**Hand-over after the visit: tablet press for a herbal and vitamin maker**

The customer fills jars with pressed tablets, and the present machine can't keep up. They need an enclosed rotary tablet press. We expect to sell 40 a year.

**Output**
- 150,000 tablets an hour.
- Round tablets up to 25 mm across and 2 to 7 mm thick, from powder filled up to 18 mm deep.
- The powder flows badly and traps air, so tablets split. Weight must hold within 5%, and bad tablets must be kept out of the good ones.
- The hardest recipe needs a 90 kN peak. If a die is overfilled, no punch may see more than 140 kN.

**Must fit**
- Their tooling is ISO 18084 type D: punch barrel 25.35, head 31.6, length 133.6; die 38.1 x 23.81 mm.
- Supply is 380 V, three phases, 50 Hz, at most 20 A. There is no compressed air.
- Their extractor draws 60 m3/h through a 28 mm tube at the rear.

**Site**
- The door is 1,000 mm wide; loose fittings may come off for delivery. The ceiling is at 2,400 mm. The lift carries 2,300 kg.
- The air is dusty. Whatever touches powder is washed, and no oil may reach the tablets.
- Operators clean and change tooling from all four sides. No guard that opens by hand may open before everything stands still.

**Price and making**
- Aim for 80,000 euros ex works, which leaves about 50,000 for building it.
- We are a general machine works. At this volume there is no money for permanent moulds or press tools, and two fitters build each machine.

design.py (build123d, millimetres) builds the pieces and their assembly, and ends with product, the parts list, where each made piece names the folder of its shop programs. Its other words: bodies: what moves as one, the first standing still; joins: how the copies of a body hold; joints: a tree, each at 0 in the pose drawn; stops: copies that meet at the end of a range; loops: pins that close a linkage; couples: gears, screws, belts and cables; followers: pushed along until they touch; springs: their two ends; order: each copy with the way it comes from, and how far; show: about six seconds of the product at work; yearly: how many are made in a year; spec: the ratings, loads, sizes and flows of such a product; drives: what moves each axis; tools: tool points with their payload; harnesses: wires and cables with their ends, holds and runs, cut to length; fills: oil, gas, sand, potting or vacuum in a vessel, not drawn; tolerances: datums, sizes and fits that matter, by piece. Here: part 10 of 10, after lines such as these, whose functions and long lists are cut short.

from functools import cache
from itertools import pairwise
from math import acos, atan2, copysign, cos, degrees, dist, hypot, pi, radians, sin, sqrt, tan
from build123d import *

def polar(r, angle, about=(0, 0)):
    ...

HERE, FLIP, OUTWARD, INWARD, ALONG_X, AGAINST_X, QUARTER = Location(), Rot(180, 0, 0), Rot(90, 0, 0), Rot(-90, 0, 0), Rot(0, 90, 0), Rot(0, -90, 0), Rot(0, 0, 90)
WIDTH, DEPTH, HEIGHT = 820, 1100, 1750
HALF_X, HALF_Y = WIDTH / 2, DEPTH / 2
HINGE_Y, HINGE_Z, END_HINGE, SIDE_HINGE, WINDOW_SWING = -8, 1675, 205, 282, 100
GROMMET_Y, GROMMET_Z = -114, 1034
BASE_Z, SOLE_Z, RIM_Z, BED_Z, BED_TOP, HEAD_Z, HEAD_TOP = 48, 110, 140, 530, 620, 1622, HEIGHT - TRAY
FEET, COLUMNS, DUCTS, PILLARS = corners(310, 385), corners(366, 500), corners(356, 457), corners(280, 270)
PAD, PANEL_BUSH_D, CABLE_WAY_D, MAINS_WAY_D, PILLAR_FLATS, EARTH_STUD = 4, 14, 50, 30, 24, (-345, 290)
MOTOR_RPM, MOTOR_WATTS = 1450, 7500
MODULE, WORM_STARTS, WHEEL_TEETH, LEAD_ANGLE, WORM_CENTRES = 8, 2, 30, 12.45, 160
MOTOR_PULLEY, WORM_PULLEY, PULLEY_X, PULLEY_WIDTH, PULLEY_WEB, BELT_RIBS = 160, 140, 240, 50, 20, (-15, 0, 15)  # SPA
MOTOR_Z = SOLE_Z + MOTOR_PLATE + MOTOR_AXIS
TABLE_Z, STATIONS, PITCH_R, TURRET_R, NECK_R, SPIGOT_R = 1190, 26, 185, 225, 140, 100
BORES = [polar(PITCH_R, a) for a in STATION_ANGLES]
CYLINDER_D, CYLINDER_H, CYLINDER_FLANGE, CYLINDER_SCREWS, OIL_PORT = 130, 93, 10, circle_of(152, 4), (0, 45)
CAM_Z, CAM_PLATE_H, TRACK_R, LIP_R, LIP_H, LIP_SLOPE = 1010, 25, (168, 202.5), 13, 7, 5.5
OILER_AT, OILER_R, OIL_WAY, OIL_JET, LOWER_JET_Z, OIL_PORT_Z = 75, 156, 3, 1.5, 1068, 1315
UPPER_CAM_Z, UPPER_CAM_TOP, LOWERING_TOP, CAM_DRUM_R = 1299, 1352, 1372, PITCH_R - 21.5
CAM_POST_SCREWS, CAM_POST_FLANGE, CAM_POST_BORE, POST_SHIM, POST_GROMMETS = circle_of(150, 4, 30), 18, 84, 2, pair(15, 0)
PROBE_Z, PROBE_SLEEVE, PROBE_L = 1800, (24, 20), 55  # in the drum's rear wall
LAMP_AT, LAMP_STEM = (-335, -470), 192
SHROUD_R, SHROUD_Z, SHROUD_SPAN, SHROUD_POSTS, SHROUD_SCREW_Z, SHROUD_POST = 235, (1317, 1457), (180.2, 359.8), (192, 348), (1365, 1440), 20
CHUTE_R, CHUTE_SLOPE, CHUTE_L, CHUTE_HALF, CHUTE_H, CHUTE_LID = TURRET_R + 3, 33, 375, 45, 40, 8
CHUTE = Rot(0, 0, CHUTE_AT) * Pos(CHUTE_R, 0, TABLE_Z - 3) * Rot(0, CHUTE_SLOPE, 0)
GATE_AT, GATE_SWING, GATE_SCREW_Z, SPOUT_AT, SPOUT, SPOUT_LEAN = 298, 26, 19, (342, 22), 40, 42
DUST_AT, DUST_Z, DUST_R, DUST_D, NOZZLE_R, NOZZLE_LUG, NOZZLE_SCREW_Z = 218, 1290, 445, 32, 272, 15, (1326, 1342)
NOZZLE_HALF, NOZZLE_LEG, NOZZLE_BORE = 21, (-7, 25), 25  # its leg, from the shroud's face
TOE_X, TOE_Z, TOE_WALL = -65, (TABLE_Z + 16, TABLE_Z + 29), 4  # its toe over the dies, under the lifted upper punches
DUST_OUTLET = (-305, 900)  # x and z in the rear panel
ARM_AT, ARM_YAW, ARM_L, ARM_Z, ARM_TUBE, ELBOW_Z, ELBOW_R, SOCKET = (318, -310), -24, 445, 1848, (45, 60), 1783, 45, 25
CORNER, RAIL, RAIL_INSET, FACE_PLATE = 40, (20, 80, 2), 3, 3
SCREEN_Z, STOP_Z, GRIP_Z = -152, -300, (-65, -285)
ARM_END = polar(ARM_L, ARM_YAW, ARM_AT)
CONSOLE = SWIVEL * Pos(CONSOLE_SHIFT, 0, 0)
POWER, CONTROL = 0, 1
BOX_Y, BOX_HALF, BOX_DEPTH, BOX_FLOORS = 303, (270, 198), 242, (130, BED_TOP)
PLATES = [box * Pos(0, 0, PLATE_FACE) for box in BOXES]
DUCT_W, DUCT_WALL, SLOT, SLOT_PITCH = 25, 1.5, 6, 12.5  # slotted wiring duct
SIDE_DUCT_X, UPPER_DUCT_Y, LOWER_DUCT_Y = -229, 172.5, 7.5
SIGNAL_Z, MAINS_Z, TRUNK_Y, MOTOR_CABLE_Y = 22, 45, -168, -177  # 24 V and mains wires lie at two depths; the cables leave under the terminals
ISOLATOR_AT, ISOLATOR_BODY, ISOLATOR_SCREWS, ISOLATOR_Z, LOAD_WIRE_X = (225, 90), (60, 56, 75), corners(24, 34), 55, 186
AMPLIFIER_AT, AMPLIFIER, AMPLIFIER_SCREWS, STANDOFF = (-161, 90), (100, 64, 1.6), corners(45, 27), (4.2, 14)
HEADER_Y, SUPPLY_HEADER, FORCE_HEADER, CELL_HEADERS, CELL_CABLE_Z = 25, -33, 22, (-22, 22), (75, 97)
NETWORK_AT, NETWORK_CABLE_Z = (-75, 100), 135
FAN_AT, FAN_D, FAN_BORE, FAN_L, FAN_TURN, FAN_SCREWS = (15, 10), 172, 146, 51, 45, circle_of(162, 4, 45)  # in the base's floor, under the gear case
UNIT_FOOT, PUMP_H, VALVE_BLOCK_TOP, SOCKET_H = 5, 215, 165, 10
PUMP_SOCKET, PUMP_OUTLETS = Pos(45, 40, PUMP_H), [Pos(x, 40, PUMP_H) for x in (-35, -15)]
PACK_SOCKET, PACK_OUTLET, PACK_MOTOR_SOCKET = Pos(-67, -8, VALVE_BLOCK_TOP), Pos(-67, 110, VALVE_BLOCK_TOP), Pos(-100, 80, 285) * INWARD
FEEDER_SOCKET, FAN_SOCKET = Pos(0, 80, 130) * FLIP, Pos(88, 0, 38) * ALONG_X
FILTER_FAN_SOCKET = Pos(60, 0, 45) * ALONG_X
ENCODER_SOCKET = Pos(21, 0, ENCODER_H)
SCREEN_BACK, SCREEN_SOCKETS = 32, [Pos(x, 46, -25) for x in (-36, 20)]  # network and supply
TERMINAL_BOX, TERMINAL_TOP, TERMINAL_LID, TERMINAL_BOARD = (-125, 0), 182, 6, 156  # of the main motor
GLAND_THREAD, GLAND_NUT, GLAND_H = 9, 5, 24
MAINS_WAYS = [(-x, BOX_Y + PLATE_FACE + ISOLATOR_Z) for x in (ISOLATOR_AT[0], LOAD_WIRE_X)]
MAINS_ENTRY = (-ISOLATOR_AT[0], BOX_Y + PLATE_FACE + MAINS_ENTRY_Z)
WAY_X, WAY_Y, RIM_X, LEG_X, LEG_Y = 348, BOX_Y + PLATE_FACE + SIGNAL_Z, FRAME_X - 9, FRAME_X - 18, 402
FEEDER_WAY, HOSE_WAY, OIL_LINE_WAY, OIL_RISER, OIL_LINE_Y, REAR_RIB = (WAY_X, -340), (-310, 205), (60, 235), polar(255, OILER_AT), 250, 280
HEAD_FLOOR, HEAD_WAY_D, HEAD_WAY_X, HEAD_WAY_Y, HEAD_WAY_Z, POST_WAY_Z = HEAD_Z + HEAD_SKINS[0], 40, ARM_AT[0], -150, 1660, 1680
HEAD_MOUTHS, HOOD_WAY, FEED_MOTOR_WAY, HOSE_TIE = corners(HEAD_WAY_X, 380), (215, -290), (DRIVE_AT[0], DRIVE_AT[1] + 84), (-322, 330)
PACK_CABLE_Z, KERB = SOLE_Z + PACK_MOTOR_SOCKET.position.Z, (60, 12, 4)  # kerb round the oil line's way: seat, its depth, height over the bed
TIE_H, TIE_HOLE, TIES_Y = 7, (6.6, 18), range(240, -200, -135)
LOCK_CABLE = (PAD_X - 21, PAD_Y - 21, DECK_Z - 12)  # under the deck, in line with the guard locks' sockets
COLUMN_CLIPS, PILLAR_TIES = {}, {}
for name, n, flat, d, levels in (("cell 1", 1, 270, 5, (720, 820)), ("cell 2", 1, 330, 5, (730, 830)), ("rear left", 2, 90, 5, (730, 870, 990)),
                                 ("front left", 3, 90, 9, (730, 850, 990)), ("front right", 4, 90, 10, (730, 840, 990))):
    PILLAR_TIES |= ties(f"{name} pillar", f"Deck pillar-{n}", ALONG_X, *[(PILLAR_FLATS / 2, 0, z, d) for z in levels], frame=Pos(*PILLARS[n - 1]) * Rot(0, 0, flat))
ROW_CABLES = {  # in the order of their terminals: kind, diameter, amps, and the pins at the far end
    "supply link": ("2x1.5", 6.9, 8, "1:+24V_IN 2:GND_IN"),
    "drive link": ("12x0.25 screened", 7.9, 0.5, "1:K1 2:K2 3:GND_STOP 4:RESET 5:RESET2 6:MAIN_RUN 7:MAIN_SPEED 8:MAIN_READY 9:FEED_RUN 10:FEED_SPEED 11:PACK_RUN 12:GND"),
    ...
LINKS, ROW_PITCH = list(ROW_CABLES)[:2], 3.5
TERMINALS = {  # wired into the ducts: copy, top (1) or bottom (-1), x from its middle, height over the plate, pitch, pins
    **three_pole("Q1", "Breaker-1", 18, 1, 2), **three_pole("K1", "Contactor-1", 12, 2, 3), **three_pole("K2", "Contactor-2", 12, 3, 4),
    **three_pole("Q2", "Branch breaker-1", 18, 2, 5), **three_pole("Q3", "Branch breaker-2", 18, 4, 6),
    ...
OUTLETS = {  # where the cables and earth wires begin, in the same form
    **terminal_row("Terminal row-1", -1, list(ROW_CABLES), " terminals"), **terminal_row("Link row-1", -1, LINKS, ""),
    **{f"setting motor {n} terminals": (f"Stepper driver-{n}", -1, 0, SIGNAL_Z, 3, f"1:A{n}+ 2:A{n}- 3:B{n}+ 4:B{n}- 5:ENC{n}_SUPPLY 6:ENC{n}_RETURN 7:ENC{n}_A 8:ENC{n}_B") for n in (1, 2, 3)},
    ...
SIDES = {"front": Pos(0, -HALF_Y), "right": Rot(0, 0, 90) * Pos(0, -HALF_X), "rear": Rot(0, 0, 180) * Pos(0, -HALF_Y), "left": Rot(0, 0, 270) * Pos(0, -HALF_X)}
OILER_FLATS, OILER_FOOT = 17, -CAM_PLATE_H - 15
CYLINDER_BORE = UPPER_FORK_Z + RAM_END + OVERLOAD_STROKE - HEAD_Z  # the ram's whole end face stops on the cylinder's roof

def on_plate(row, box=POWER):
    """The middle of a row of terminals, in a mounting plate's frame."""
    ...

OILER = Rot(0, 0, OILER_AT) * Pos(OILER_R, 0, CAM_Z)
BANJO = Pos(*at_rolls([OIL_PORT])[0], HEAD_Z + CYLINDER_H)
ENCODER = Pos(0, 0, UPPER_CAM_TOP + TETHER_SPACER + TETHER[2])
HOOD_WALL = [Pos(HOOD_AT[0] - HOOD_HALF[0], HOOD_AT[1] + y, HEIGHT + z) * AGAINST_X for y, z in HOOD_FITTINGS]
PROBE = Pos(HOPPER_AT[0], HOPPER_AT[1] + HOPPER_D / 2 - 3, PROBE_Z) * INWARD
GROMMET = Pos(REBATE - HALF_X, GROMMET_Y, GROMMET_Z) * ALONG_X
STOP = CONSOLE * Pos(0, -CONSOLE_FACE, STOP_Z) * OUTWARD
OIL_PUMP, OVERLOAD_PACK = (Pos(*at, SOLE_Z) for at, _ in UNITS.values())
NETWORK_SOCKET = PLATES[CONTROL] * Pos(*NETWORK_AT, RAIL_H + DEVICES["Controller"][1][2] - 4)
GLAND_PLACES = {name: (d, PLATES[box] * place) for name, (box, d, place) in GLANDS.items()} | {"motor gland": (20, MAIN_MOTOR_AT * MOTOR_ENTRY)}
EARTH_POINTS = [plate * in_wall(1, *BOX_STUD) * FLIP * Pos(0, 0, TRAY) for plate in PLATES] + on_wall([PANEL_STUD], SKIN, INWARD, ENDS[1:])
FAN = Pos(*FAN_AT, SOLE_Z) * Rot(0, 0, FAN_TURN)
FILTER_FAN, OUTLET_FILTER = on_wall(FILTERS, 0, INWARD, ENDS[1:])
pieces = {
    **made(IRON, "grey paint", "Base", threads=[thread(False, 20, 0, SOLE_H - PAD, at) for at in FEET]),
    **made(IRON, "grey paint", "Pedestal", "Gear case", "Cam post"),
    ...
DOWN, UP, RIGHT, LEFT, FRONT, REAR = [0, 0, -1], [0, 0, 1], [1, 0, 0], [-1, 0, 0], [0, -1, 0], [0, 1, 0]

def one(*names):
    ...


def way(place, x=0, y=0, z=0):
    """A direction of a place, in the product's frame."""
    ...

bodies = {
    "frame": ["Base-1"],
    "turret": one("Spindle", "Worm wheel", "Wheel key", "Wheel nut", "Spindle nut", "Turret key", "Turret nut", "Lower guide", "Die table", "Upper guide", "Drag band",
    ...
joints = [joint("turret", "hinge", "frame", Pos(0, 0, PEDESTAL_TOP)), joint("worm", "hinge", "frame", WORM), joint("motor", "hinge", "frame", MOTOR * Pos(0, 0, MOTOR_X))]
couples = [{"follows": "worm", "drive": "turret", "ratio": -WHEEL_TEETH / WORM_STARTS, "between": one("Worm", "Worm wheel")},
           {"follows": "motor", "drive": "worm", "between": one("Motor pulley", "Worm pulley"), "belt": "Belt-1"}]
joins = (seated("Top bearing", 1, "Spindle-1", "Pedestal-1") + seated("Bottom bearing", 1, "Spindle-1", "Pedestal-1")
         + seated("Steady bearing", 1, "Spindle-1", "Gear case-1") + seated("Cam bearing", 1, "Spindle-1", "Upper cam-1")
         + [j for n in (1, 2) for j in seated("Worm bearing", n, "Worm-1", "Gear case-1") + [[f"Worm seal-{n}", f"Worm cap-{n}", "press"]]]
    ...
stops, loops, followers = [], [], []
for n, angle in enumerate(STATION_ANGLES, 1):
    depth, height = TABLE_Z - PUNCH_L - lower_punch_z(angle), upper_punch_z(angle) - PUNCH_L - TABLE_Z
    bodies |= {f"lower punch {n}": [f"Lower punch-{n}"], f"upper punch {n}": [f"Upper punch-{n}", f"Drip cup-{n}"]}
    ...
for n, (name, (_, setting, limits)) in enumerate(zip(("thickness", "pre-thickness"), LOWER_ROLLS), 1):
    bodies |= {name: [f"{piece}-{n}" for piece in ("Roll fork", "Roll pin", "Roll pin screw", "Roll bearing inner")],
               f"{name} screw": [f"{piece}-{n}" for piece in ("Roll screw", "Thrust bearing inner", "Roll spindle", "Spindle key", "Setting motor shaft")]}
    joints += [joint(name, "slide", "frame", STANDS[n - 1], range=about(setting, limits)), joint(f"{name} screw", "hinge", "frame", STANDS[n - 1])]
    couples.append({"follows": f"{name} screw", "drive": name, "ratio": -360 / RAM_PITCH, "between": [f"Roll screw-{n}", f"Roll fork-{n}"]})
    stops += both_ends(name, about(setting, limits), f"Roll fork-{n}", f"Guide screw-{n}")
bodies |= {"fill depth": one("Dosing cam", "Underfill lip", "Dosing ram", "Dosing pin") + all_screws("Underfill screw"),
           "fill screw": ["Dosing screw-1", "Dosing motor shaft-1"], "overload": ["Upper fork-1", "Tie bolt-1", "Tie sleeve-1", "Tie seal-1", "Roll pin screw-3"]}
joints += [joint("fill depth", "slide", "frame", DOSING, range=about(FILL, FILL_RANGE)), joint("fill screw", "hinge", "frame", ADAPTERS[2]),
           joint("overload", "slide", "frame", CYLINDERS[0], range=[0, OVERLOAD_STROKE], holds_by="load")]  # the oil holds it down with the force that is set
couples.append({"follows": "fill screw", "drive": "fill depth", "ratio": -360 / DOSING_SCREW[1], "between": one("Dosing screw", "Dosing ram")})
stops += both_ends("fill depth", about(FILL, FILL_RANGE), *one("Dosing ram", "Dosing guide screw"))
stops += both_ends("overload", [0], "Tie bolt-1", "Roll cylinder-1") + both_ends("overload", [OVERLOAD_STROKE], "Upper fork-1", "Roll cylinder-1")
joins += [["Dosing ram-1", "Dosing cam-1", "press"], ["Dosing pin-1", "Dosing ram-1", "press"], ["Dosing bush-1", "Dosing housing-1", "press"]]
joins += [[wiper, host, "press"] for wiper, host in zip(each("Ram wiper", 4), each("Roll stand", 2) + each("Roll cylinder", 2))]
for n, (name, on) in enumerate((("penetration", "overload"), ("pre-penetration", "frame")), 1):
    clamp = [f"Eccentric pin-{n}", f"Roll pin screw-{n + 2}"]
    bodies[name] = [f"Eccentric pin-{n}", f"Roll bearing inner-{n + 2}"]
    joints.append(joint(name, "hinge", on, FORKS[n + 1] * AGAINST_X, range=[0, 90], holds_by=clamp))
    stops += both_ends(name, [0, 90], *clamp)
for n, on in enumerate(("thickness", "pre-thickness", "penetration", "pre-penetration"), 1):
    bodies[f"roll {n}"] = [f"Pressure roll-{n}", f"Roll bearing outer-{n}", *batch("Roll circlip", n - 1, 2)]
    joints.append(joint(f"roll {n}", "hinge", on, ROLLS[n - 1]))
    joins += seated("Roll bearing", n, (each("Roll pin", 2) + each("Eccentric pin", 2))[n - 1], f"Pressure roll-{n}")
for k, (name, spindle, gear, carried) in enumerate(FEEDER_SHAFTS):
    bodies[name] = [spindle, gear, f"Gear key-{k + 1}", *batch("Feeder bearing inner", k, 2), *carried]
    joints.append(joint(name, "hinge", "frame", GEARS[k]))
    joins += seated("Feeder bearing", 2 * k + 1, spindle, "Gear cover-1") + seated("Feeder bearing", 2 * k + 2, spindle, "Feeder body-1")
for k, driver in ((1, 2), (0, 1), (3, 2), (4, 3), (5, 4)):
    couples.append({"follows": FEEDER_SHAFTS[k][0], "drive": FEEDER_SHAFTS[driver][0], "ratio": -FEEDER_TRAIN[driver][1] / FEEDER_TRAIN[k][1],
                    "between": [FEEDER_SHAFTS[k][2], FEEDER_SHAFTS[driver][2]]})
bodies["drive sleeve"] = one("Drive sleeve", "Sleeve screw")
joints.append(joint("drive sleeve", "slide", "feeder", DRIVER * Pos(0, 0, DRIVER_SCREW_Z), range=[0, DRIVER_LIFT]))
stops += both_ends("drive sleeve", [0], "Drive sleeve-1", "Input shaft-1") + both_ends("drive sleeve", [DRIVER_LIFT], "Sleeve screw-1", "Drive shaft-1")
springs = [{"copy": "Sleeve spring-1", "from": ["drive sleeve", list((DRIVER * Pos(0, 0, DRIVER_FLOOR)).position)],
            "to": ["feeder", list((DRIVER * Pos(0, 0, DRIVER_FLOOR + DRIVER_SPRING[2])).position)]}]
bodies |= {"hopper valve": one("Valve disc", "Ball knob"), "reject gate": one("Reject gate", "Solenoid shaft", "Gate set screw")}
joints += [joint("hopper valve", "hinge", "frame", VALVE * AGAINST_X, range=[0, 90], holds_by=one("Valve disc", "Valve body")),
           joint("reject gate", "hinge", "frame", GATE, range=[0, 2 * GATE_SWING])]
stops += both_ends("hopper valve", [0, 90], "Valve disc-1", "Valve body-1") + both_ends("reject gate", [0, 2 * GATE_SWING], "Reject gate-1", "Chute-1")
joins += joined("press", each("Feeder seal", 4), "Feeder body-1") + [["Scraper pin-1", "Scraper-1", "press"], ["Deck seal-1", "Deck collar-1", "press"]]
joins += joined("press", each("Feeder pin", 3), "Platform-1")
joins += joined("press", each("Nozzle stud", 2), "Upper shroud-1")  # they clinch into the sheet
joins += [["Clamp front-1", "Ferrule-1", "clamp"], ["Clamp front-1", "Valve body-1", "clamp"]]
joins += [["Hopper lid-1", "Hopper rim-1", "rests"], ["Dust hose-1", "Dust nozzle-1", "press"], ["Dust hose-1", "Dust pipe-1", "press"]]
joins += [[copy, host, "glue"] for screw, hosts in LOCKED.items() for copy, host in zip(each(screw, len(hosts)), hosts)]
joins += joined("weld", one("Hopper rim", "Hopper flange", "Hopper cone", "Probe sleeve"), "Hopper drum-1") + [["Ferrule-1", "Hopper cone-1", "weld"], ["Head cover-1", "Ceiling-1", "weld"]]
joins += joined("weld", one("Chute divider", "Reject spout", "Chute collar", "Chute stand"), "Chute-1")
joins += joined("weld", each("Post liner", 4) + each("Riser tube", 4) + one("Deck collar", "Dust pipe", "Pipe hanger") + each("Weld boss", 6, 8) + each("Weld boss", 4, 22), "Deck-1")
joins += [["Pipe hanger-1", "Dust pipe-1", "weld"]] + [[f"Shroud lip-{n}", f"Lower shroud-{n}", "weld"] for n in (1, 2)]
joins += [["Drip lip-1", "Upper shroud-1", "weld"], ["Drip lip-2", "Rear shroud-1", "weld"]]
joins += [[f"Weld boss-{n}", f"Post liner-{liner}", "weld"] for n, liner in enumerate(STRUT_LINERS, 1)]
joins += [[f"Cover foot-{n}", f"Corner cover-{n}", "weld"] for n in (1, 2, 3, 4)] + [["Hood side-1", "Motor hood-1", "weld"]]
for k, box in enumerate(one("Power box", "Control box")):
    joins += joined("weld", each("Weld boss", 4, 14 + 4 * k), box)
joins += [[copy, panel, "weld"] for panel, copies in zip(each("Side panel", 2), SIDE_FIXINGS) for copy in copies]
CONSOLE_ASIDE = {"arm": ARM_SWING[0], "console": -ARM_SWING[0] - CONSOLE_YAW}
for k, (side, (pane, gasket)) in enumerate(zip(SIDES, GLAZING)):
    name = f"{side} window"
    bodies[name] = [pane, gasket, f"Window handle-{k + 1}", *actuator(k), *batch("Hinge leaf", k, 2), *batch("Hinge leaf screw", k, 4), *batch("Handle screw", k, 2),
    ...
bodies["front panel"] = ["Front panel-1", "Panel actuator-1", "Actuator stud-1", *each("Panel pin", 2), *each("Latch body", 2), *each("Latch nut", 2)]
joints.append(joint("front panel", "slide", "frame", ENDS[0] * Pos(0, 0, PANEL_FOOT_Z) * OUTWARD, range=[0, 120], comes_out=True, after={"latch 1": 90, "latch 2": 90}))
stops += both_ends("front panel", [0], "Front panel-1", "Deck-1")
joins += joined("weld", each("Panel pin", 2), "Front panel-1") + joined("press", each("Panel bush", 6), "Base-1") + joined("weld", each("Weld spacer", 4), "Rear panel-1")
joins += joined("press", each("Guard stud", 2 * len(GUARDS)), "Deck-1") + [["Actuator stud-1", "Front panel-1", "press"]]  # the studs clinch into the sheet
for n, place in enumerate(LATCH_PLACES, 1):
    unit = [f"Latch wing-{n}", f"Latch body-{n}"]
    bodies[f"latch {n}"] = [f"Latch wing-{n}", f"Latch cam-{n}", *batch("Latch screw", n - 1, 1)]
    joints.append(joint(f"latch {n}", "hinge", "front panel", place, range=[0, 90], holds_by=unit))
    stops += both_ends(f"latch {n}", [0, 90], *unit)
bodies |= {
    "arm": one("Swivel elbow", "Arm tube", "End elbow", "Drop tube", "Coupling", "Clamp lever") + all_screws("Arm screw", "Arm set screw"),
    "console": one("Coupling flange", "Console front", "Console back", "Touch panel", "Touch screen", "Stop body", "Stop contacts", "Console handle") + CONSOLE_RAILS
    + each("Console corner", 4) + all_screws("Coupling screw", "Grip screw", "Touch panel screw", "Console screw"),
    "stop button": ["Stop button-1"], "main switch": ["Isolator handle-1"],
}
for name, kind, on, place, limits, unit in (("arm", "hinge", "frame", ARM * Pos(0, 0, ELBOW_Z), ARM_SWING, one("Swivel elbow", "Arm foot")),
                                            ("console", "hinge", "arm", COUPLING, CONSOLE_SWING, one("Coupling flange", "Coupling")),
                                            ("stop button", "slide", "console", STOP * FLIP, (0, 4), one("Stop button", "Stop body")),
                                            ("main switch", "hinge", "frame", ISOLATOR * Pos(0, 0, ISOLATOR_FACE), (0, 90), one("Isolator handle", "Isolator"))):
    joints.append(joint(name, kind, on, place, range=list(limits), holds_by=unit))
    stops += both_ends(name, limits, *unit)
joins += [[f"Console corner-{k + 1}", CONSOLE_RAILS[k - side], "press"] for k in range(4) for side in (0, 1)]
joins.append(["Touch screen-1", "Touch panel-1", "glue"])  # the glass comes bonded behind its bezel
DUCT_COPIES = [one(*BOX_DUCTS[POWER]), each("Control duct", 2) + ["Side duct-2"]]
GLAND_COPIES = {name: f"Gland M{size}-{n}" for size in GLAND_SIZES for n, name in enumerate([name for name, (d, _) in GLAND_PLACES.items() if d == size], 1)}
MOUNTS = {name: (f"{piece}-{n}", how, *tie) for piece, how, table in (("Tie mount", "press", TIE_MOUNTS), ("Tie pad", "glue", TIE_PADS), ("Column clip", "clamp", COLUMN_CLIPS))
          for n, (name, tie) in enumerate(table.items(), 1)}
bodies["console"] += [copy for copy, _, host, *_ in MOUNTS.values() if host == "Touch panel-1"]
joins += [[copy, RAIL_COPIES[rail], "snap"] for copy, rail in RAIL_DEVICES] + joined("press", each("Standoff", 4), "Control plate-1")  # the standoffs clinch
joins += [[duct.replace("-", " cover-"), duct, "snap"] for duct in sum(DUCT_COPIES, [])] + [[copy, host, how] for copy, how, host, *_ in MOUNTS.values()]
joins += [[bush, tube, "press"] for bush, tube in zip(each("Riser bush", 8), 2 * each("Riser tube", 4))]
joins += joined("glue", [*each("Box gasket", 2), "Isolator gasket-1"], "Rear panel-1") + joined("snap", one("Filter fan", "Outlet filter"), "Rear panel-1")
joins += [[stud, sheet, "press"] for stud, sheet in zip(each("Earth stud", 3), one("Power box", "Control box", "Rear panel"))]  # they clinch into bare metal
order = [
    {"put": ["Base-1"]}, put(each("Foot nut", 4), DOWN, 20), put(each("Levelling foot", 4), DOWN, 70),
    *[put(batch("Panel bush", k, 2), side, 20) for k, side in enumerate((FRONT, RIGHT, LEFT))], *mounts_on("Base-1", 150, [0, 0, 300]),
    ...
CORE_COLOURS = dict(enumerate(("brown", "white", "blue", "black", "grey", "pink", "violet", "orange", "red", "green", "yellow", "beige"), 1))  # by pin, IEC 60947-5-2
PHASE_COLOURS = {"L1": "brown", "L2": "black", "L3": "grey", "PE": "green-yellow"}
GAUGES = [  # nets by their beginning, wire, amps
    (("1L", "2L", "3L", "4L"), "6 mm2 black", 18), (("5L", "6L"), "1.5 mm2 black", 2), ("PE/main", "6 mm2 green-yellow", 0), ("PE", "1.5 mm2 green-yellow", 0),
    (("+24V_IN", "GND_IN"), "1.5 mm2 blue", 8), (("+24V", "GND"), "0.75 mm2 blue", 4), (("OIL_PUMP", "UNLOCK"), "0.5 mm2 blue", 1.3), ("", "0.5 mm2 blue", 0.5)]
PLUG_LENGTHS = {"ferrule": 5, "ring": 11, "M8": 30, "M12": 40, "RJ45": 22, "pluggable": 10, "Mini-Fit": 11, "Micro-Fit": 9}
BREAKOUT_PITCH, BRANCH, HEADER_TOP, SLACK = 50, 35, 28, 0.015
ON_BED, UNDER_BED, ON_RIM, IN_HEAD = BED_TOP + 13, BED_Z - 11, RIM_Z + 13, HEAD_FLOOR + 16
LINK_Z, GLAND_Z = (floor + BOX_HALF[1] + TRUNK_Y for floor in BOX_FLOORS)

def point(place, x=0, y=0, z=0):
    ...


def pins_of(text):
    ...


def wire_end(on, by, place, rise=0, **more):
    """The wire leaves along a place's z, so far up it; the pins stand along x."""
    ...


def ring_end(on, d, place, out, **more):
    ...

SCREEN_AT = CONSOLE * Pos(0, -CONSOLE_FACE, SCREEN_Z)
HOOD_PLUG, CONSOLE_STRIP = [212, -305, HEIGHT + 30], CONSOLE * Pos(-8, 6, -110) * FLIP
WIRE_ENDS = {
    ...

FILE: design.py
    "pack outlet": wire_end("Overload pack-1", "fitting", OVERLOAD_PACK * PACK_OUTLET, SOCKET_H),
    "cylinder": wire_end("Cylinder elbow-1", "fitting", BANJO * Pos(0, 0, 10) * AGAINST_X, 32),
    "oil pump": wire_end("Oil pump-1", "M12 4", OIL_PUMP * PUMP_SOCKET, SOCKET_H, keyed="label"),
    "lower oiler": wire_end("Oil fitting-1", "fitting", OILER * Pos(0, 0, OILER_FOOT) * FLIP, 18),
    "upper oiler": wire_end("Oil fitting-2", "fitting", OILER * Pos(0, 0, UPPER_CAM_TOP - CAM_Z), 18),
    "encoder": wire_end("Encoder-1", "M12 5", ENCODER * ENCODER_SOCKET, SOCKET_H, fitted_in_place=True),
    "solenoid": wire_end("Gate solenoid-1", "heavy-duty 3", CHUTE * Pos(GATE_AT, 0, CHUTE_H + 15) * ALONG_X, 82, drawn="Solenoid plug-1", amps=10, fitted_in_place=True),
    "lamp": wire_end("Lamp stem-1", "spring", Pos(*LAMP_AT, HEIGHT) * FLIP, pitch=5),
    "gear fan": wire_end("Gear fan-1", "Mini-Fit 2", FAN * FAN_SOCKET, fitted_in_place=True),
    "filter fan": wire_end("Filter fan-1", "Mini-Fit 2", FILTER_FAN * FILTER_FAN_SOCKET),
    "level": {"by": "Micro-Fit 2x3", "at": HOOD_PLUG, "out": DOWN, "row": REAR, "mates": "Hood.hood plug"},
    "hood plug": {"by": "Micro-Fit 2x3", "at": HOOD_PLUG, "out": UP, "row": REAR, "mates": "Right side.level"},
    "level sensor": wire_end("Level sensor-1", "lead", HOOD_WALL[0] * FLIP, 9),
    "loader socket": wire_end("Loader socket-1", "solder", HOOD_WALL[1] * FLIP, 9),
    "probe input": wire_end("Level sensor-1", "mould", HOOD_WALL[0] * Pos(0, 0, 12) * ALONG_X, 26),
    "probe": wire_end("Level probe-1", "M8 3", PROBE, PROBE_L),
    "console": {"by": "strip", "at": point(CONSOLE_STRIP), "along": DOWN, "body": "console"},
    "screen network": wire_end("Touch panel-1", "RJ45", SCREEN_AT * SCREEN_SOCKETS[0], after="@console front"),
    "screen supply": wire_end("Touch panel-1", "pluggable 5.08 3", SCREEN_AT * SCREEN_SOCKETS[1], after="@console front"),
    "stop button": wire_end("Stop contacts-1", "ferrule", STOP * Pos(0, 0, -FACE_PLATE - 36) * ALONG_X * QUARTER, 15, pitch=8, after="@console front"),
    "network": wire_end("Controller-1", "RJ45", NETWORK_SOCKET, fitted_in_place=True),
    "power box earth": ring_end("Earth stud-1", 6, EARTH_POINTS[0], DOWN),
    "control box earth": ring_end("Earth stud-2", 6, EARTH_POINTS[1], UP),
    "panel strap": ring_end("Earth stud-2", 6, EARTH_POINTS[1], DOWN),
    "panel earth": ring_end("Earth stud-3", 6, EARTH_POINTS[2], DOWN),
    "base earth": ring_end("Base-1", 8, Pos(*EARTH_STUD, SOLE_Z), REAR),
}
HOLDS = {
    **{name: {"by": GLAND_COPIES[name], "at": point(place, z=GLAND_H / 3), "along": way(place, z=1)} for name, (_, place) in GLAND_PLACES.items()},
    **{name: {"tie": copy, "at": point(place, z=TIE_H + d / 2), "along": way(place, x=1)} for name, (copy, _, _, place, d) in MOUNTS.items()},
    **{name: {"tie": pillar, "at": point(place, z=d / 2), "along": UP} for name, (pillar, place, d) in PILLAR_TIES.items()},
    "collar grommet": {"by": "Grommet-1", "at": point(GROMMET, z=1), "along": RIGHT},
    "post grommet": {"by": "Grommet-3", "at": [*POST_GROMMETS[1], HEAD_Z - 1], "along": UP},
    "bed way": {"at": [WAY_X, WAY_Y, BED_Z + 50], "along": UP},
    "hose way": {"at": [*HOSE_WAY, BED_TOP + 20], "along": UP},
}
HOLDS["hood 1"]["after"], HOLDS["console 1"]["after"] = MOUNTS["hood 1"][0], "@console front"
HOLDS["rear lock 1"]["after"] = WIRE_ENDS["rear guard"]["after"] = MOUNTS["rear lock 1"][0]  # this lead is plugged and tied before the deck goes on


def spot(stop, ahead=0):
    """Where the free length begins at a hold or an end, or a point so far ahead of an end."""
    if stop in HOLDS:
        return Vector(HOLDS[stop]["at"])
    end = WIRE_ENDS[stop]
    if "board" in end:
        return (PLATES[CONTROL] * Pos(*AMPLIFIER_AT) * Pos(CELL_HEADERS[end["ref"] == "J3"], -HEADER_Y, HEADER_TOP + ahead)).position
    return Vector(end["at"]) + Vector(end.get("out") or end["along"]) * (PLUG_LENGTHS.get(end["by"].split()[0], 0) + ahead)


def bend(before, corner, after, radius):
    """Start, middle and end of the arc that rounds a corner."""
    u, v = (before - corner).normalized(), (after - corner).normalized()
    half = radians(u.get_angle(v)) / 2
    return [corner + u * (radius / tan(half)), corner + (u + v).normalized() * (radius / sin(half) - radius), corner + v * (radius / tan(half))]


def run(radius, *stops, spare=0, **more):
    """A cable's way through ends, holds and corners; the free lengths follow from it. spare is added to the last one."""
    spots = [spot(stop) if isinstance(stop, str) else Vector(stop) for stop in stops]
    via, line = [stops[0]], spots[:1]
    for k, stop in enumerate(stops[1:], 1):
        if isinstance(stop, str):
            length = sum((b - a).length for a, b in pairwise(line + [spots[k]]))
            via += [round(length + SLACK * radius * len(line) + spare * (stop == stops[-1]), 1), *[point(Pos(p)) for p in line[1:]], stop]
            line = [spots[k]]
        else:
            line += bend(*spots[k - 1:k + 2], radius)
    return {"via": via, **more}


def dressed(place, *stops):
    """Single wires, bent by hand at points of a place."""
    return {"via": [stop if isinstance(stop, str) else point(place, *stop) for stop in stops], "dressed": True}


def drops(hold, radius, *ends):
    """Cables that come down from their terminals and turn toward a hold."""
    return [run(radius, end, spot(end, spot(end).Z - spot(hold).Z), hold) for end in ends]


def along(row):
    """A row of ties, in turn."""
    return [name for name in HOLDS if name[:-2] == row]


def under(hold, z):
    return (*HOLDS[hold]["at"][:2], z)


def beside(hold, x):
    return (x, *HOLDS[hold]["at"][1:])


def up(row, z=ON_BED):
    """From a corner at a height up a pillar's or column's ties."""
    return [under(f"{row} 1", z), *along(row)]


def to_flank(hold, side):
    """From a pillar's top tie up to the deck, and out to its right (1) or left (-1) edge."""
    x, _, z = LOCK_CABLE
    return [hold, under(hold, z), (side * x, *under(hold, z)[1:])]


def core_colour(pin, net):
    return PHASE_COLOURS.get(net.lstrip("789")) or CORE_COLOURS[int(pin)]


def cable(name, kind, d, amps, pins=None):
    """From its terminals to the end of the same name."""
    nets = pins_of(pins or OUTLETS[f"{name} terminals"][-1])
    cores = [[net, pin, pin, core_colour(pin, net), 0 if net == "PE" else amps] for pin, net in nets.items()]
    return {"kind": f"{kind} cable", "d": d, "from": f"{name} terminals", "to": name, "cores": cores}


def cores_on(name, start, mm2, *pins):
    """Single wires that carry a cable's nets on from an end."""
    *_, amps, nets = ROW_CABLES[name]
    return [[net, f"{start}.{pin}", to, f"{mm2} mm2 {core_colour(pin, net)}", 0 if net == "PE" else amps] for (pin, net), to in zip(pins_of(nets).items(), pins)]


def harness(name, after, runs, cables=(), wires=(), breakouts=None):
    """The cables of the terminal row come with their runs."""
    stops = dict.fromkeys(stop for one_run in runs for stop in one_run["via"] if isinstance(stop, str))
    return {"name": name, "after": after, "ends": {stop: WIRE_ENDS[stop] for stop in stops if stop in WIRE_ENDS},
            "holds": {stop: HOLDS[stop] for stop in stops if stop in HOLDS} | (breakouts or {}), "runs": runs,
            "cables": [cable(stop, *ROW_CABLES[stop]) for stop in stops if stop in ROW_CABLES] + list(cables), "wires": list(wires)}


def into_duct(x, y, z, side):
    """From terminals up or down through the nearest slot of the next duct."""
    duct_y, slot = UPPER_DUCT_Y if side > 0 and y > LOWER_DUCT_Y else LOWER_DUCT_Y, SLOT_PITCH * round(x / SLOT_PITCH)
    return [(slot, duct_y - side * (DUCT_W / 2 + 3), z)] * (abs(slot - x) > 0.5) + [(slot, duct_y, z)]


def loom(name, box, level, **entries):
    """The single wires at one depth of a plate's ducts, each net from terminal to terminal along them. entries: further ends, with their pins and their way into a duct."""
    plate, (upper, lower, side_duct) = PLATES[box], DUCT_COPIES[box]
    entries = {end.replace("_", " "): entry for end, entry in entries.items()}
    for end, (_, side, _, z, _, pins) in TERMINALS.items():
        seat = on_plate(end, box)
        if z == level and abs(seat.Y) < BOX_HALF[1]:
            entries[end] = (pins, into_duct(*seat, side))

    # Ends and breakouts count from the side duct, those of the upper duct below zero
    reach = {end: (path[-1][0] - SIDE_DUCT_X) * (-1 if path[-1][1] == UPPER_DUCT_Y else 1) for end, (_, path) in entries.items()}
    chain = sorted(entries, key=reach.get)
    numbers = [int((reach[end] - copysign(BRANCH, reach[end])) / BREAKOUT_PITCH) for end in chain[1:2] + chain[1:-1] + chain[-2:-1]]
    stations = {k: (SIDE_DUCT_X + BREAKOUT_PITCH * abs(k), UPPER_DUCT_Y if k < 0 else LOWER_DUCT_Y, level) for k in numbers}
    stations[0] = (SIDE_DUCT_X, (UPPER_DUCT_Y + LOWER_DUCT_Y) / 2, level)

    def on_to(k, start):
        return [(SIDE_DUCT_X, start[1], level)] * (k == 0) + [f"breakout {k}"]

    runs = [dressed(plate, end, *entries[end][1], *on_to(k, entries[end][1][-1])) for end, k in zip(chain, numbers)]
    for near, far in (sorted(neighbours, key=abs) for neighbours in pairwise(sorted(stations))):
        runs.append(dressed(plate, f"breakout {far}", *on_to(near, stations[far])) | {"in": upper if far < -1 else lower if far > 1 else side_duct})
    nets = {}
    for end in chain:
        for pin, net in pins_of(entries[end][0]).items():
            nets.setdefault(net, []).append(f"{end}.{pin}")
    wires = [[net.split("/")[0], *ends, *next(gauge for start, *gauge in GAUGES if net.startswith(start))] for net, pins in nets.items() for ends in pairwise(pins)]
    breakouts = {f"breakout {k}": {"at": point(plate, *at), "along": RIGHT if k else UP} for k, at in stations.items()}
    return harness(name, "Box screw-8", runs, wires=wires, breakouts=breakouts)


def from_header(x):
    x, y = AMPLIFIER_AT[0] + x, AMPLIFIER_AT[1] + HEADER_Y
    return [(x, y, MAINS_Z), *into_duct(x, y, MAINS_Z, 1)]


def terminals(*names):
    return [f"{name} terminals" for name in names]


def load_cell_lead(n, *over_bed):
    """From the amplifier board down one side of the rear right pillar."""
    name, gland, low, high = f"load cell {n}", f"cell gland {n}", *along(f"cell {n} pillar")
    _, y, z = HOLDS[gland]["at"]
    x = HOLDS[high]["at"][0] + 62
    stops = [f"{name} terminals", spot(f"{name} terminals", CELL_CABLE_Z[n - 1] - HEADER_TOP), gland, (x, y, z), (x, *under(high, z)[1:]), under(high, z), high, low, under(low, ON_BED)]
    return harness(name.capitalize(), "Column clip-1", [run(30, *stops, *over_bed, name)], [cable(name, "4x0.25 screened", 5.3, 0.015, f"1:+10V 2:CELL{n}- 3:CELL{n}+ 4:GND")])


OVER_ISOLATOR, EARTH_WIRE = BOX_FLOORS[CONTROL] - BOX_FLOORS[POWER] + 165, "6 mm2 green-yellow"
FAN_CABLE = ("2x1", 5.3, 0.5)
harnesses = [
    harness("Mains", "Box screw-8", [run(70, "mains", "mains gland", (*MAINS_ENTRY, 230), (*MAINS_WAYS[0], 440), "line gland", "mains terminals")],
            [cable("mains", "4x6", 13.4, 18)]),
    loom("Power wiring", POWER, MAINS_Z, isolator_load=(OUTLETS["isolator load"][-1], [
        (ISOLATOR_AT[0], OVER_ISOLATOR, ISOLATOR_Z), (LOAD_WIRE_X, OVER_ISOLATOR, ISOLATOR_Z), "load gland", (LOAD_WIRE_X, UPPER_DUCT_Y, ISOLATOR_Z)])),
    loom("Drive control wiring", POWER, SIGNAL_Z),
    loom("Control wiring", CONTROL, SIGNAL_Z, board_supply=("1:+24V 2:GND", from_header(SUPPLY_HEADER + 2)), board_forces=("1:FORCE1 2:GND/forces 3:FORCE2", from_header(FORCE_HEADER + 4))),

    harness("Frame earth", "Box screw-8", [
        dressed(PLATES[POWER], "frame earths", (62, -155, MAINS_Z), (62, -155, 120), (262, -130, 120), "power box earth"),
        dressed(PLATES[POWER], "frame earths", (62, MOTOR_CABLE_Y, MAINS_Z), (62, MOTOR_CABLE_Y, 120), "earth gland"),
        dressed(HERE, "earth gland", beside("earth gland", EARTH_STUD[0]), (*beside("earth gland", EARTH_STUD[0])[:2], SOLE_Z + 4), "base earth")],
        wires=[["PE", "frame earths.1", "power box earth.1", EARTH_WIRE], ["PE", "frame earths.2", "base earth.1", EARTH_WIRE]]),
    harness("Control box earth", "Box screw-8", [dressed(PLATES[CONTROL], "isolator earth", (243, 20, SIGNAL_Z), (264, 20, 120), "control box earth")],
            wires=[["PE", "isolator earth.1", "control box earth.1", EARTH_WIRE]]),
    harness("Rear panel earth", "Box screw-8", [run(30, "panel strap", spot("panel strap", 90), spot("panel earth", 90) + Vector(FRONT) * 10, "panel earth")],
            wires=[["PE", "panel strap.1", "panel earth.1", "4 mm2 flex green-yellow"]]),
    harness("Filter fan", "Box screw-8", [
        run(22, "filter fan terminals", spot("filter fan terminals", 50), point(PLATES[POWER], -22, -186, 170), "box floor 1",
            point(PLATES[POWER], 110, -186, 170), point(PLATES[POWER], 110, -80, 190), "filter fan")], [cable("filter fan", *FAN_CABLE)]),
    harness("Gear fan", GLAND_COPIES["motor gland"], [
        *drops("fan gland", 25, "gear fan terminals"),
        run(22, "fan gland", beside("fan gland", 322), (322, 317, SOLE_Z + 6), *along("floor"), (*polar(180, FAN_TURN, FAN_AT), SOLE_Z + 6), spot("gear fan", 30), "gear fan")],
        [cable("gear fan", *FAN_CABLE)]),
    harness("Main motor", GLAND_COPIES["motor gland"], [
        *drops("main gland", 65, "main motor terminals"),
        run(65, "main gland", beside("main gland", -RIM_X), *along("left rim"), (-RIM_X, -260, ON_RIM), under("left leg 1", 170), "left leg 1",
            under("left leg 1", MOTOR_Z + TERMINAL_BOARD), spot("main motor", 250), "motor gland", "main motor")], [cable("main motor", "4x4 screened", 11.9, 16)]),
    harness("Pack motor", GLAND_COPIES["motor gland"], [
        *drops("pack cable 1", 24, "pack motor terminals"), run(35, "pack cable 1", "pack gland", beside("pack gland", -WAY_X), (-WAY_X, WAY_Y, PACK_CABLE_Z), "pack motor")],
        [cable("pack motor", "4x1", 7, 1.1)]),
    harness("Feeder motor", "Cylinder elbow-1", [
        *drops("feeder gland", 38, "feeder motor terminals"),
        run(40, "feeder gland", beside("feeder gland", WAY_X), (WAY_X, 360, ON_RIM), (RIM_X, 295, ON_RIM), *along("right rim"),
            (RIM_X, -270, ON_RIM), under("right leg 1", 175), "right leg 1", under("right leg 1", 380), (*FEEDER_WAY, 490), (*FEEDER_WAY, 660),
            *up("front right column", 780), (*DUCTS[3], HEAD_WAY_Z), (*HEAD_MOUTHS[3], IN_HEAD), (*ARM_AT, IN_HEAD - 5), "head front 1", spare=-8),
        run(40, "head front 1", (*FEED_MOTOR_WAY, IN_HEAD), "feeder motor")], [cable("feeder motor", "4x0.75 screened", 6.9, 0.4)]),
    load_cell_lead(1, (235, 255, ON_BED), (200, REAR_RIB, ON_BED - 3), *along("rear"), spot("load cell 1", 74)),
    load_cell_lead(2, spot("load cell 2", 90)),
    harness("Right side", "Cylinder elbow-1", [
        *drops("right gland", 35, *terminals("setting motor 1", "setting motor 2", "setting motor 3")),
        *drops("plate 1", 24, "supply link terminals"), *drops("plate 1", 50, *terminals("drive link", "console")),
        *drops("plate 2", 36, *terminals("encoder", "level", "rear guard", "right guard")), *drops("plate 3", 24, *terminals("panel guard", "home 2", "home 3", "oil pump")),
        run(52, "plate 3", "plate 2", "plate 1", "right gland", (WAY_X, WAY_Y, GLAND_Z), "bed way"),
        # Under the bed
        run(45, "bed way", (WAY_X, WAY_Y, 490), under("right leg 2", 390), "right leg 2", under("right leg 2", 255), (WAY_X + 9, WAY_Y, LINK_Z), "link gland"),
        *drops("link gland", 42, *LINKS),
        run(35, "bed way", (WAY_X, WAY_Y, UNDER_BED), "under right 1", "under right 2", spot("oil pump", 144), "oil pump"),
        run(40, "under right 1", beside("under rear 1", WAY_X), *along("under rear"),
            beside("under rear 2", 40), spot("setting motor 1", 48), "setting motor 1"),
        run(40, "under right 1", (WAY_X, 205, UNDER_BED), spot("setting motor 2", 100), "setting motor 2"),
        # On the bed
        run(35, "right gland", (WAY_X, WAY_Y, GLAND_Z), (WAY_X, 280, ON_BED), *along("right"), cover="ties"),
        run(25, "right 3", (WAY_X, -75, ON_BED), spot("home 2", 70), "home 2"),
        run(40, "right 4", (WAY_X, -215, ON_BED), spot("setting motor 3", 65), "setting motor 3"),
        run(25, "right 4", (WAY_X, -253, ON_BED), *up("front right pillar")),
        run(20, "front right pillar 2", under("front right pillar 2", 891), spot("home 3", 50), "home 3"),
        run(25, *to_flank("front right pillar 3", 1), "flank lock 1", "right guard"),
        run(20, "front right pillar 2", under("front right pillar 2", 910), (235, -258, 915), (135, -330, 975), "cam plate 1", (135, -440, 975), spot("panel guard", 65), "panel guard"),
        # Up the rear right post, and through the head
        run(35, "right gland", (WAY_X, WAY_Y, GLAND_Z), *up("rear right column", GLAND_Z),
            (*DUCTS[0], HEAD_WAY_Z + 3), (*HEAD_MOUTHS[0], IN_HEAD), *along("head right"), cover="ties"),
        run(20, "rear right column 1", under("rear right column 1", 890), *up("box wall", 900), under("box wall 1", LOCK_CABLE[2]), "rear lock 1", "rear guard"),
        run(30, "network", point(PLATES[CONTROL], *NETWORK_AT, NETWORK_CABLE_Z), "network gland", under("rear right column 2", HOLDS["network gland"]["at"][2]), "rear right column 2"),
        run(30, "head right 2", (HEAD_WAY_X, HEAD_WAY_Y, IN_HEAD - 5), "head cross 1", (8, HEAD_WAY_Y, HEAD_WAY_Z), (8, -95, POST_WAY_Z), (*POST_GROMMETS[1], POST_WAY_Z), "post grommet", "encoder"),
        run(20, "head right 2", (308, -300, HEAD_WAY_Z), spot("level", 85), "level"),
        # Through the arm
        run(40, "head right 2", (*ARM_AT, IN_HEAD), (*ARM_AT, ARM_Z), (*ARM_END, ARM_Z), "console 1", "console"), run(30, "console 1", "screen network"),
        dressed(HERE, "console", "screen supply"), dressed(CONSOLE, "console", (-8, 6, -130), (130, 1.5, -130), "console 2", (130, 1.5, STOP_Z), "stop button")],
        [*[cable(f"setting motor {n}", "8x0.25 screened", 6.8, 2) for n in (1, 2, 3)], {"kind": "Cat6 robot cable", "d": 6.5, "from": "network", "to": "screen network"}],
        cores_on("console", "console", 0.5, *[f"stop button.{n}" for n in (11, 12, 21, 22)], *[f"screen supply.{n}" for n in (1, 2, 3)])),
    harness("Hood", MOUNTS["hood 1"][0], [
        run(20, "hood plug", spot("hood plug", 120), "hood 1", cover="sleeve"), dressed(HERE, "hood 1", "level sensor"), dressed(HOOD_WALL[1], "hood 1", (56, 0, -15), (0, 0, -15), "loader socket")],
        wires=cores_on("level", "hood plug", 0.25, "level sensor.1", "level sensor.2", "level sensor.3", "loader socket.1", "loader socket.2")),
    harness("Left side", "Cylinder elbow-1", [
        *drops("plate 4", 24, *terminals("home 1", "solenoid", "lamp", "pack valves", "left guard", "front guard")),
        run(25, "plate 4", "left gland", (-WAY_X, WAY_Y, GLAND_Z), (-WAY_X, WAY_Y, UNDER_BED), "under left 1", "under left 2", spot("pack valves", 194), "pack valves"),
        run(20, "left gland", (-330, WAY_Y, GLAND_Z), (-330, 285, GLAND_Z + 10), *up("rear left pillar", GLAND_Z + 10)),
        run(25, *to_flank("rear left pillar 3", -1), "flank lock 2", "left guard"),
        run(25, "left gland", (-WAY_X, WAY_Y, GLAND_Z), (-WAY_X, 280, ON_BED), *along("left"), *up("front left column"), (*DUCTS[2], 1690), spot("lamp", 22), "lamp", spare=38),
        run(25, "left 1", (-WAY_X, 160, ON_BED), spot("home 1", 80), "home 1"),
        run(25, "left 4", (-WAY_X, -253, ON_BED), *up("front left pillar")),
        run(20, "front left pillar 2", under("front left pillar 2", 940), (-235, -258, 945), (-95, -300, 975), "cam plate 2", (-95, -400, 975), (-130, -LOCK_CABLE[1], 970), spot("front guard", 60), "front guard"),
        run(20, "front left pillar 3", under("front left pillar 3", 1054), "deck 1", (-280, GROMMET_Y, 1050), point(GROMMET, z=50), "collar grommet", point(GROMMET, z=-30),
            point(CHUTE, CHUTE_L + 20, -CHUTE_HALF - 20, CHUTE_H), spot("solenoid", 24), "solenoid")]),
    harness("Level probe", "Hopper lid-1", [run(25, "probe input", spot("probe input", 35), point(HOOD_WALL[0], 46, 70, 12), point(PROBE, 60, -30, PROBE_L + 70), spot("probe", 35), "probe")],
            [{"kind": "3x0.14 cable", "d": 3.5, "from": "probe input", "to": "probe",
              "cores": [[net, pin, pin, CORE_COLOURS[int(pin)], 0.02] for pin, net in pins_of("1:+24V 3:GND 4:PROBE").items()]}]),
    harness("Oil lines", "Cylinder elbow-1", [
        *[run(25, end, spot(end, 184), "over pump 1") for end in ("outlet 1", "outlet 2")],
        run(25, "over pump 1", (265, OIL_LINE_Y, UNDER_BED), *along("oil"), (*HOSE_WAY, UNDER_BED), "hose way"),
        run(36, "oil 1", (*OIL_RISER, UNDER_BED), (*OIL_RISER, ON_BED - 4), "between rolls 1", (*polar(OILER_R, OILER_AT), ON_BED - 4), "lower oiler", spare=-8),
        run(45, "pack outlet", spot("pack outlet", 160), (*HOSE_WAY, BED_Z + 20), "hose way", (*HOSE_WAY, 700), *up("rear left column", 780),
            (*DUCTS[1], HEAD_WAY_Z + 16), (*HEAD_MOUTHS[1], HEAD_WAY_Z - 2), "head left 1", (HOSE_TIE[0], 255, IN_HEAD), spot("cylinder", 175), "cylinder"),
        run(25, "head left 1", "head left 2", "head left 3", (-HEAD_WAY_X, HEAD_WAY_Y, IN_HEAD - 6), "head cross 2", (-8, HEAD_WAY_Y, HEAD_WAY_Z), (-8, -95, POST_WAY_Z),
            (*POST_GROMMETS[0], POST_WAY_Z), (*POST_GROMMETS[0], 1440), spot("upper oiler", 70), "upper oiler")],
        [{"kind": "PA oil hose", "d": 4, "from": "outlet 1", "to": "lower oiler"}, {"kind": "PA oil hose", "d": 4, "from": "outlet 2", "to": "upper oiler"},
         {"kind": "black hydraulic hose 2SC DN6, 400 bar", "d": 13, "from": "pack outlet", "to": "cylinder"}]),
]

TURRET_RATIO = WORM_PULLEY / MOTOR_PULLEY * WHEEL_TEETH / WORM_STARTS
TURRET_TORQUE = round(MOTOR_WATTS / (MOTOR_RPM * pi / 30) * TURRET_RATIO * 0.84, -1)  # belt and worm pass 84%
# The overload is set on the screen, from 135 to 255 bar (80 to 150 kN). For D tooling it stands at 170 bar: the roll gives way at 100 kN, and has 122 at the end of its stroke.
# For weaker tips the accumulator's gas is let down to 0.7 of the set pressure.
MAIN_FORCE, PRE_FORCE, OVERLOAD_BAR, OILING_BAR = 150000, 16000, (135, 255), 15
SETTING_FORCE = 48000  # 120 N m; at friction 0.1 the M36x2 thread and its thrust bearing take 2.5 N m a kN

product = {
    "name": "Rotary tablet press",
    "yearly": 40,
    "pieces": pieces, "bodies": bodies, "joins": joins, "joints": joints, "stops": stops, "loops": loops, "couples": couples, "followers": followers, "springs": springs,
    "drives": [
        {"joint": "turret", "by": one("Main motor", "Main motor shaft"), "rated": TURRET_TORQUE, "peak": 1.5 * TURRET_TORQUE, "speed": round(6 * MOTOR_RPM / TURRET_RATIO), "brake": False},
        {"joint": "feeder", "by": one("Feeder motor", "Feeder motor shaft"), "rated": 9, "peak": 14, "speed": 648, "brake": False},
        {"joint": "thickness", "by": ["Setting motor-1", "Setting motor shaft-1"], "rated": SETTING_FORCE, "peak": 1.4 * SETTING_FORCE, "speed": 0.05, "brake": False},
        {"joint": "pre-thickness", "by": ["Setting motor-2", "Setting motor shaft-2"], "rated": SETTING_FORCE, "peak": 1.4 * SETTING_FORCE, "speed": 0.05, "brake": False},
        {"joint": "fill depth", "by": ["Dosing motor-1", "Dosing motor shaft-1"], "rated": 7000, "peak": 10000, "speed": 0.25, "brake": False},
        {"joint": "reject gate", "by": one("Gate solenoid", "Solenoid shaft"), "rated": 0.1, "peak": 0.2, "speed": 1500, "brake": False},
    ],
    "tools": [{"on": "Die table-1", "at": [*BORES[0], TABLE_Z], "payload_kg": 0.3}],  # the powder in 26 dies
    "fills": [{"in": "Gear case-1", "of": "mineral oil", "litres": 5}],  # to the middle of the sight glass
    # Each pair is aligned and screwed together, and its dowel holes are reamed through both; the side that lifts off is then eased to a slip fit
    "tolerances": {"together": [["Base", "Bed"], ["Bed", "Gear case"], ["Die table", "Lower guide"], ["Die table", "Upper guide"]]},
    "harnesses": harnesses,
    "order": order,
    "show": [
        {"light": True, "seconds": 0.3},
        {"move": {"fill depth": -6, "thickness": -3, "pre-thickness": -3, **CONSOLE_ASIDE}, "seconds": 0.8},
        {"move": {"turret": 360, "feeder": 360}, "seconds": 3.5, "steady": True},
        {"move": {"reject gate": 2 * GATE_SWING, "hopper valve": 90}, "seconds": 0.4},
        {"move": {f"{side} window": WINDOW_SWING for side in SIDES}, "seconds": 1.5},
    ],
    "spec": {
        "grams": 2000000,
        "volts": 380, "watts": MOTOR_WATTS,
        "loads": [{"on": f"Pressure roll-{n}", "newtons": force, "way": side} for n, force, side in ((1, MAIN_FORCE, DOWN), (3, MAIN_FORCE, UP), (2, PRE_FORCE, DOWN), (4, PRE_FORCE, UP))]
        + [{"joint": "turret", "newton_metres": TURRET_TORQUE}, {"in": "Roll cylinder-1", "bar": OVERLOAD_BAR[1]}],
        "flows": [
            {"of": "oil", "bar": OILING_BAR, "in": point(OILER, z=OILER_FOOT - 16), "out": point(OILER, 6, 0, LOWER_JET_Z - CAM_Z), "bore": 1},
            {"of": "oil", "bar": OILING_BAR, "in": point(OILER, z=UPPER_CAM_TOP - CAM_Z + 16), "out": point(OILER, 6, 0, OIL_PORT_Z - CAM_Z), "bore": 1},
            {"of": "oil", "bar": OVERLOAD_BAR[1], "in": point(BANJO, -30, 0, 10), "out": point(BANJO, z=CYLINDER_BORE - CYLINDER_H + 2), "bore": 4},
            {"of": "air", "bar": 0, "in": [*polar(SHROUD_R + sum(NOZZLE_LEG) / 2, DUST_AT), TOE_Z[1]], "out": [DUST_OUTLET[0], HALF_Y - 20, DUST_OUTLET[1]], "bore": 24},  # dust extraction
        ],
        "mates": [["Motor plate-1", "IEC 132M base"], ["Motor pulley-1", "keyed hub 38"], ["Motor adapter-1", "planetary 80 mount"], ["Dosing adapter-1", "planetary 60 mount"],
                  ["Console front-1", "22 hole"]],
    },
}
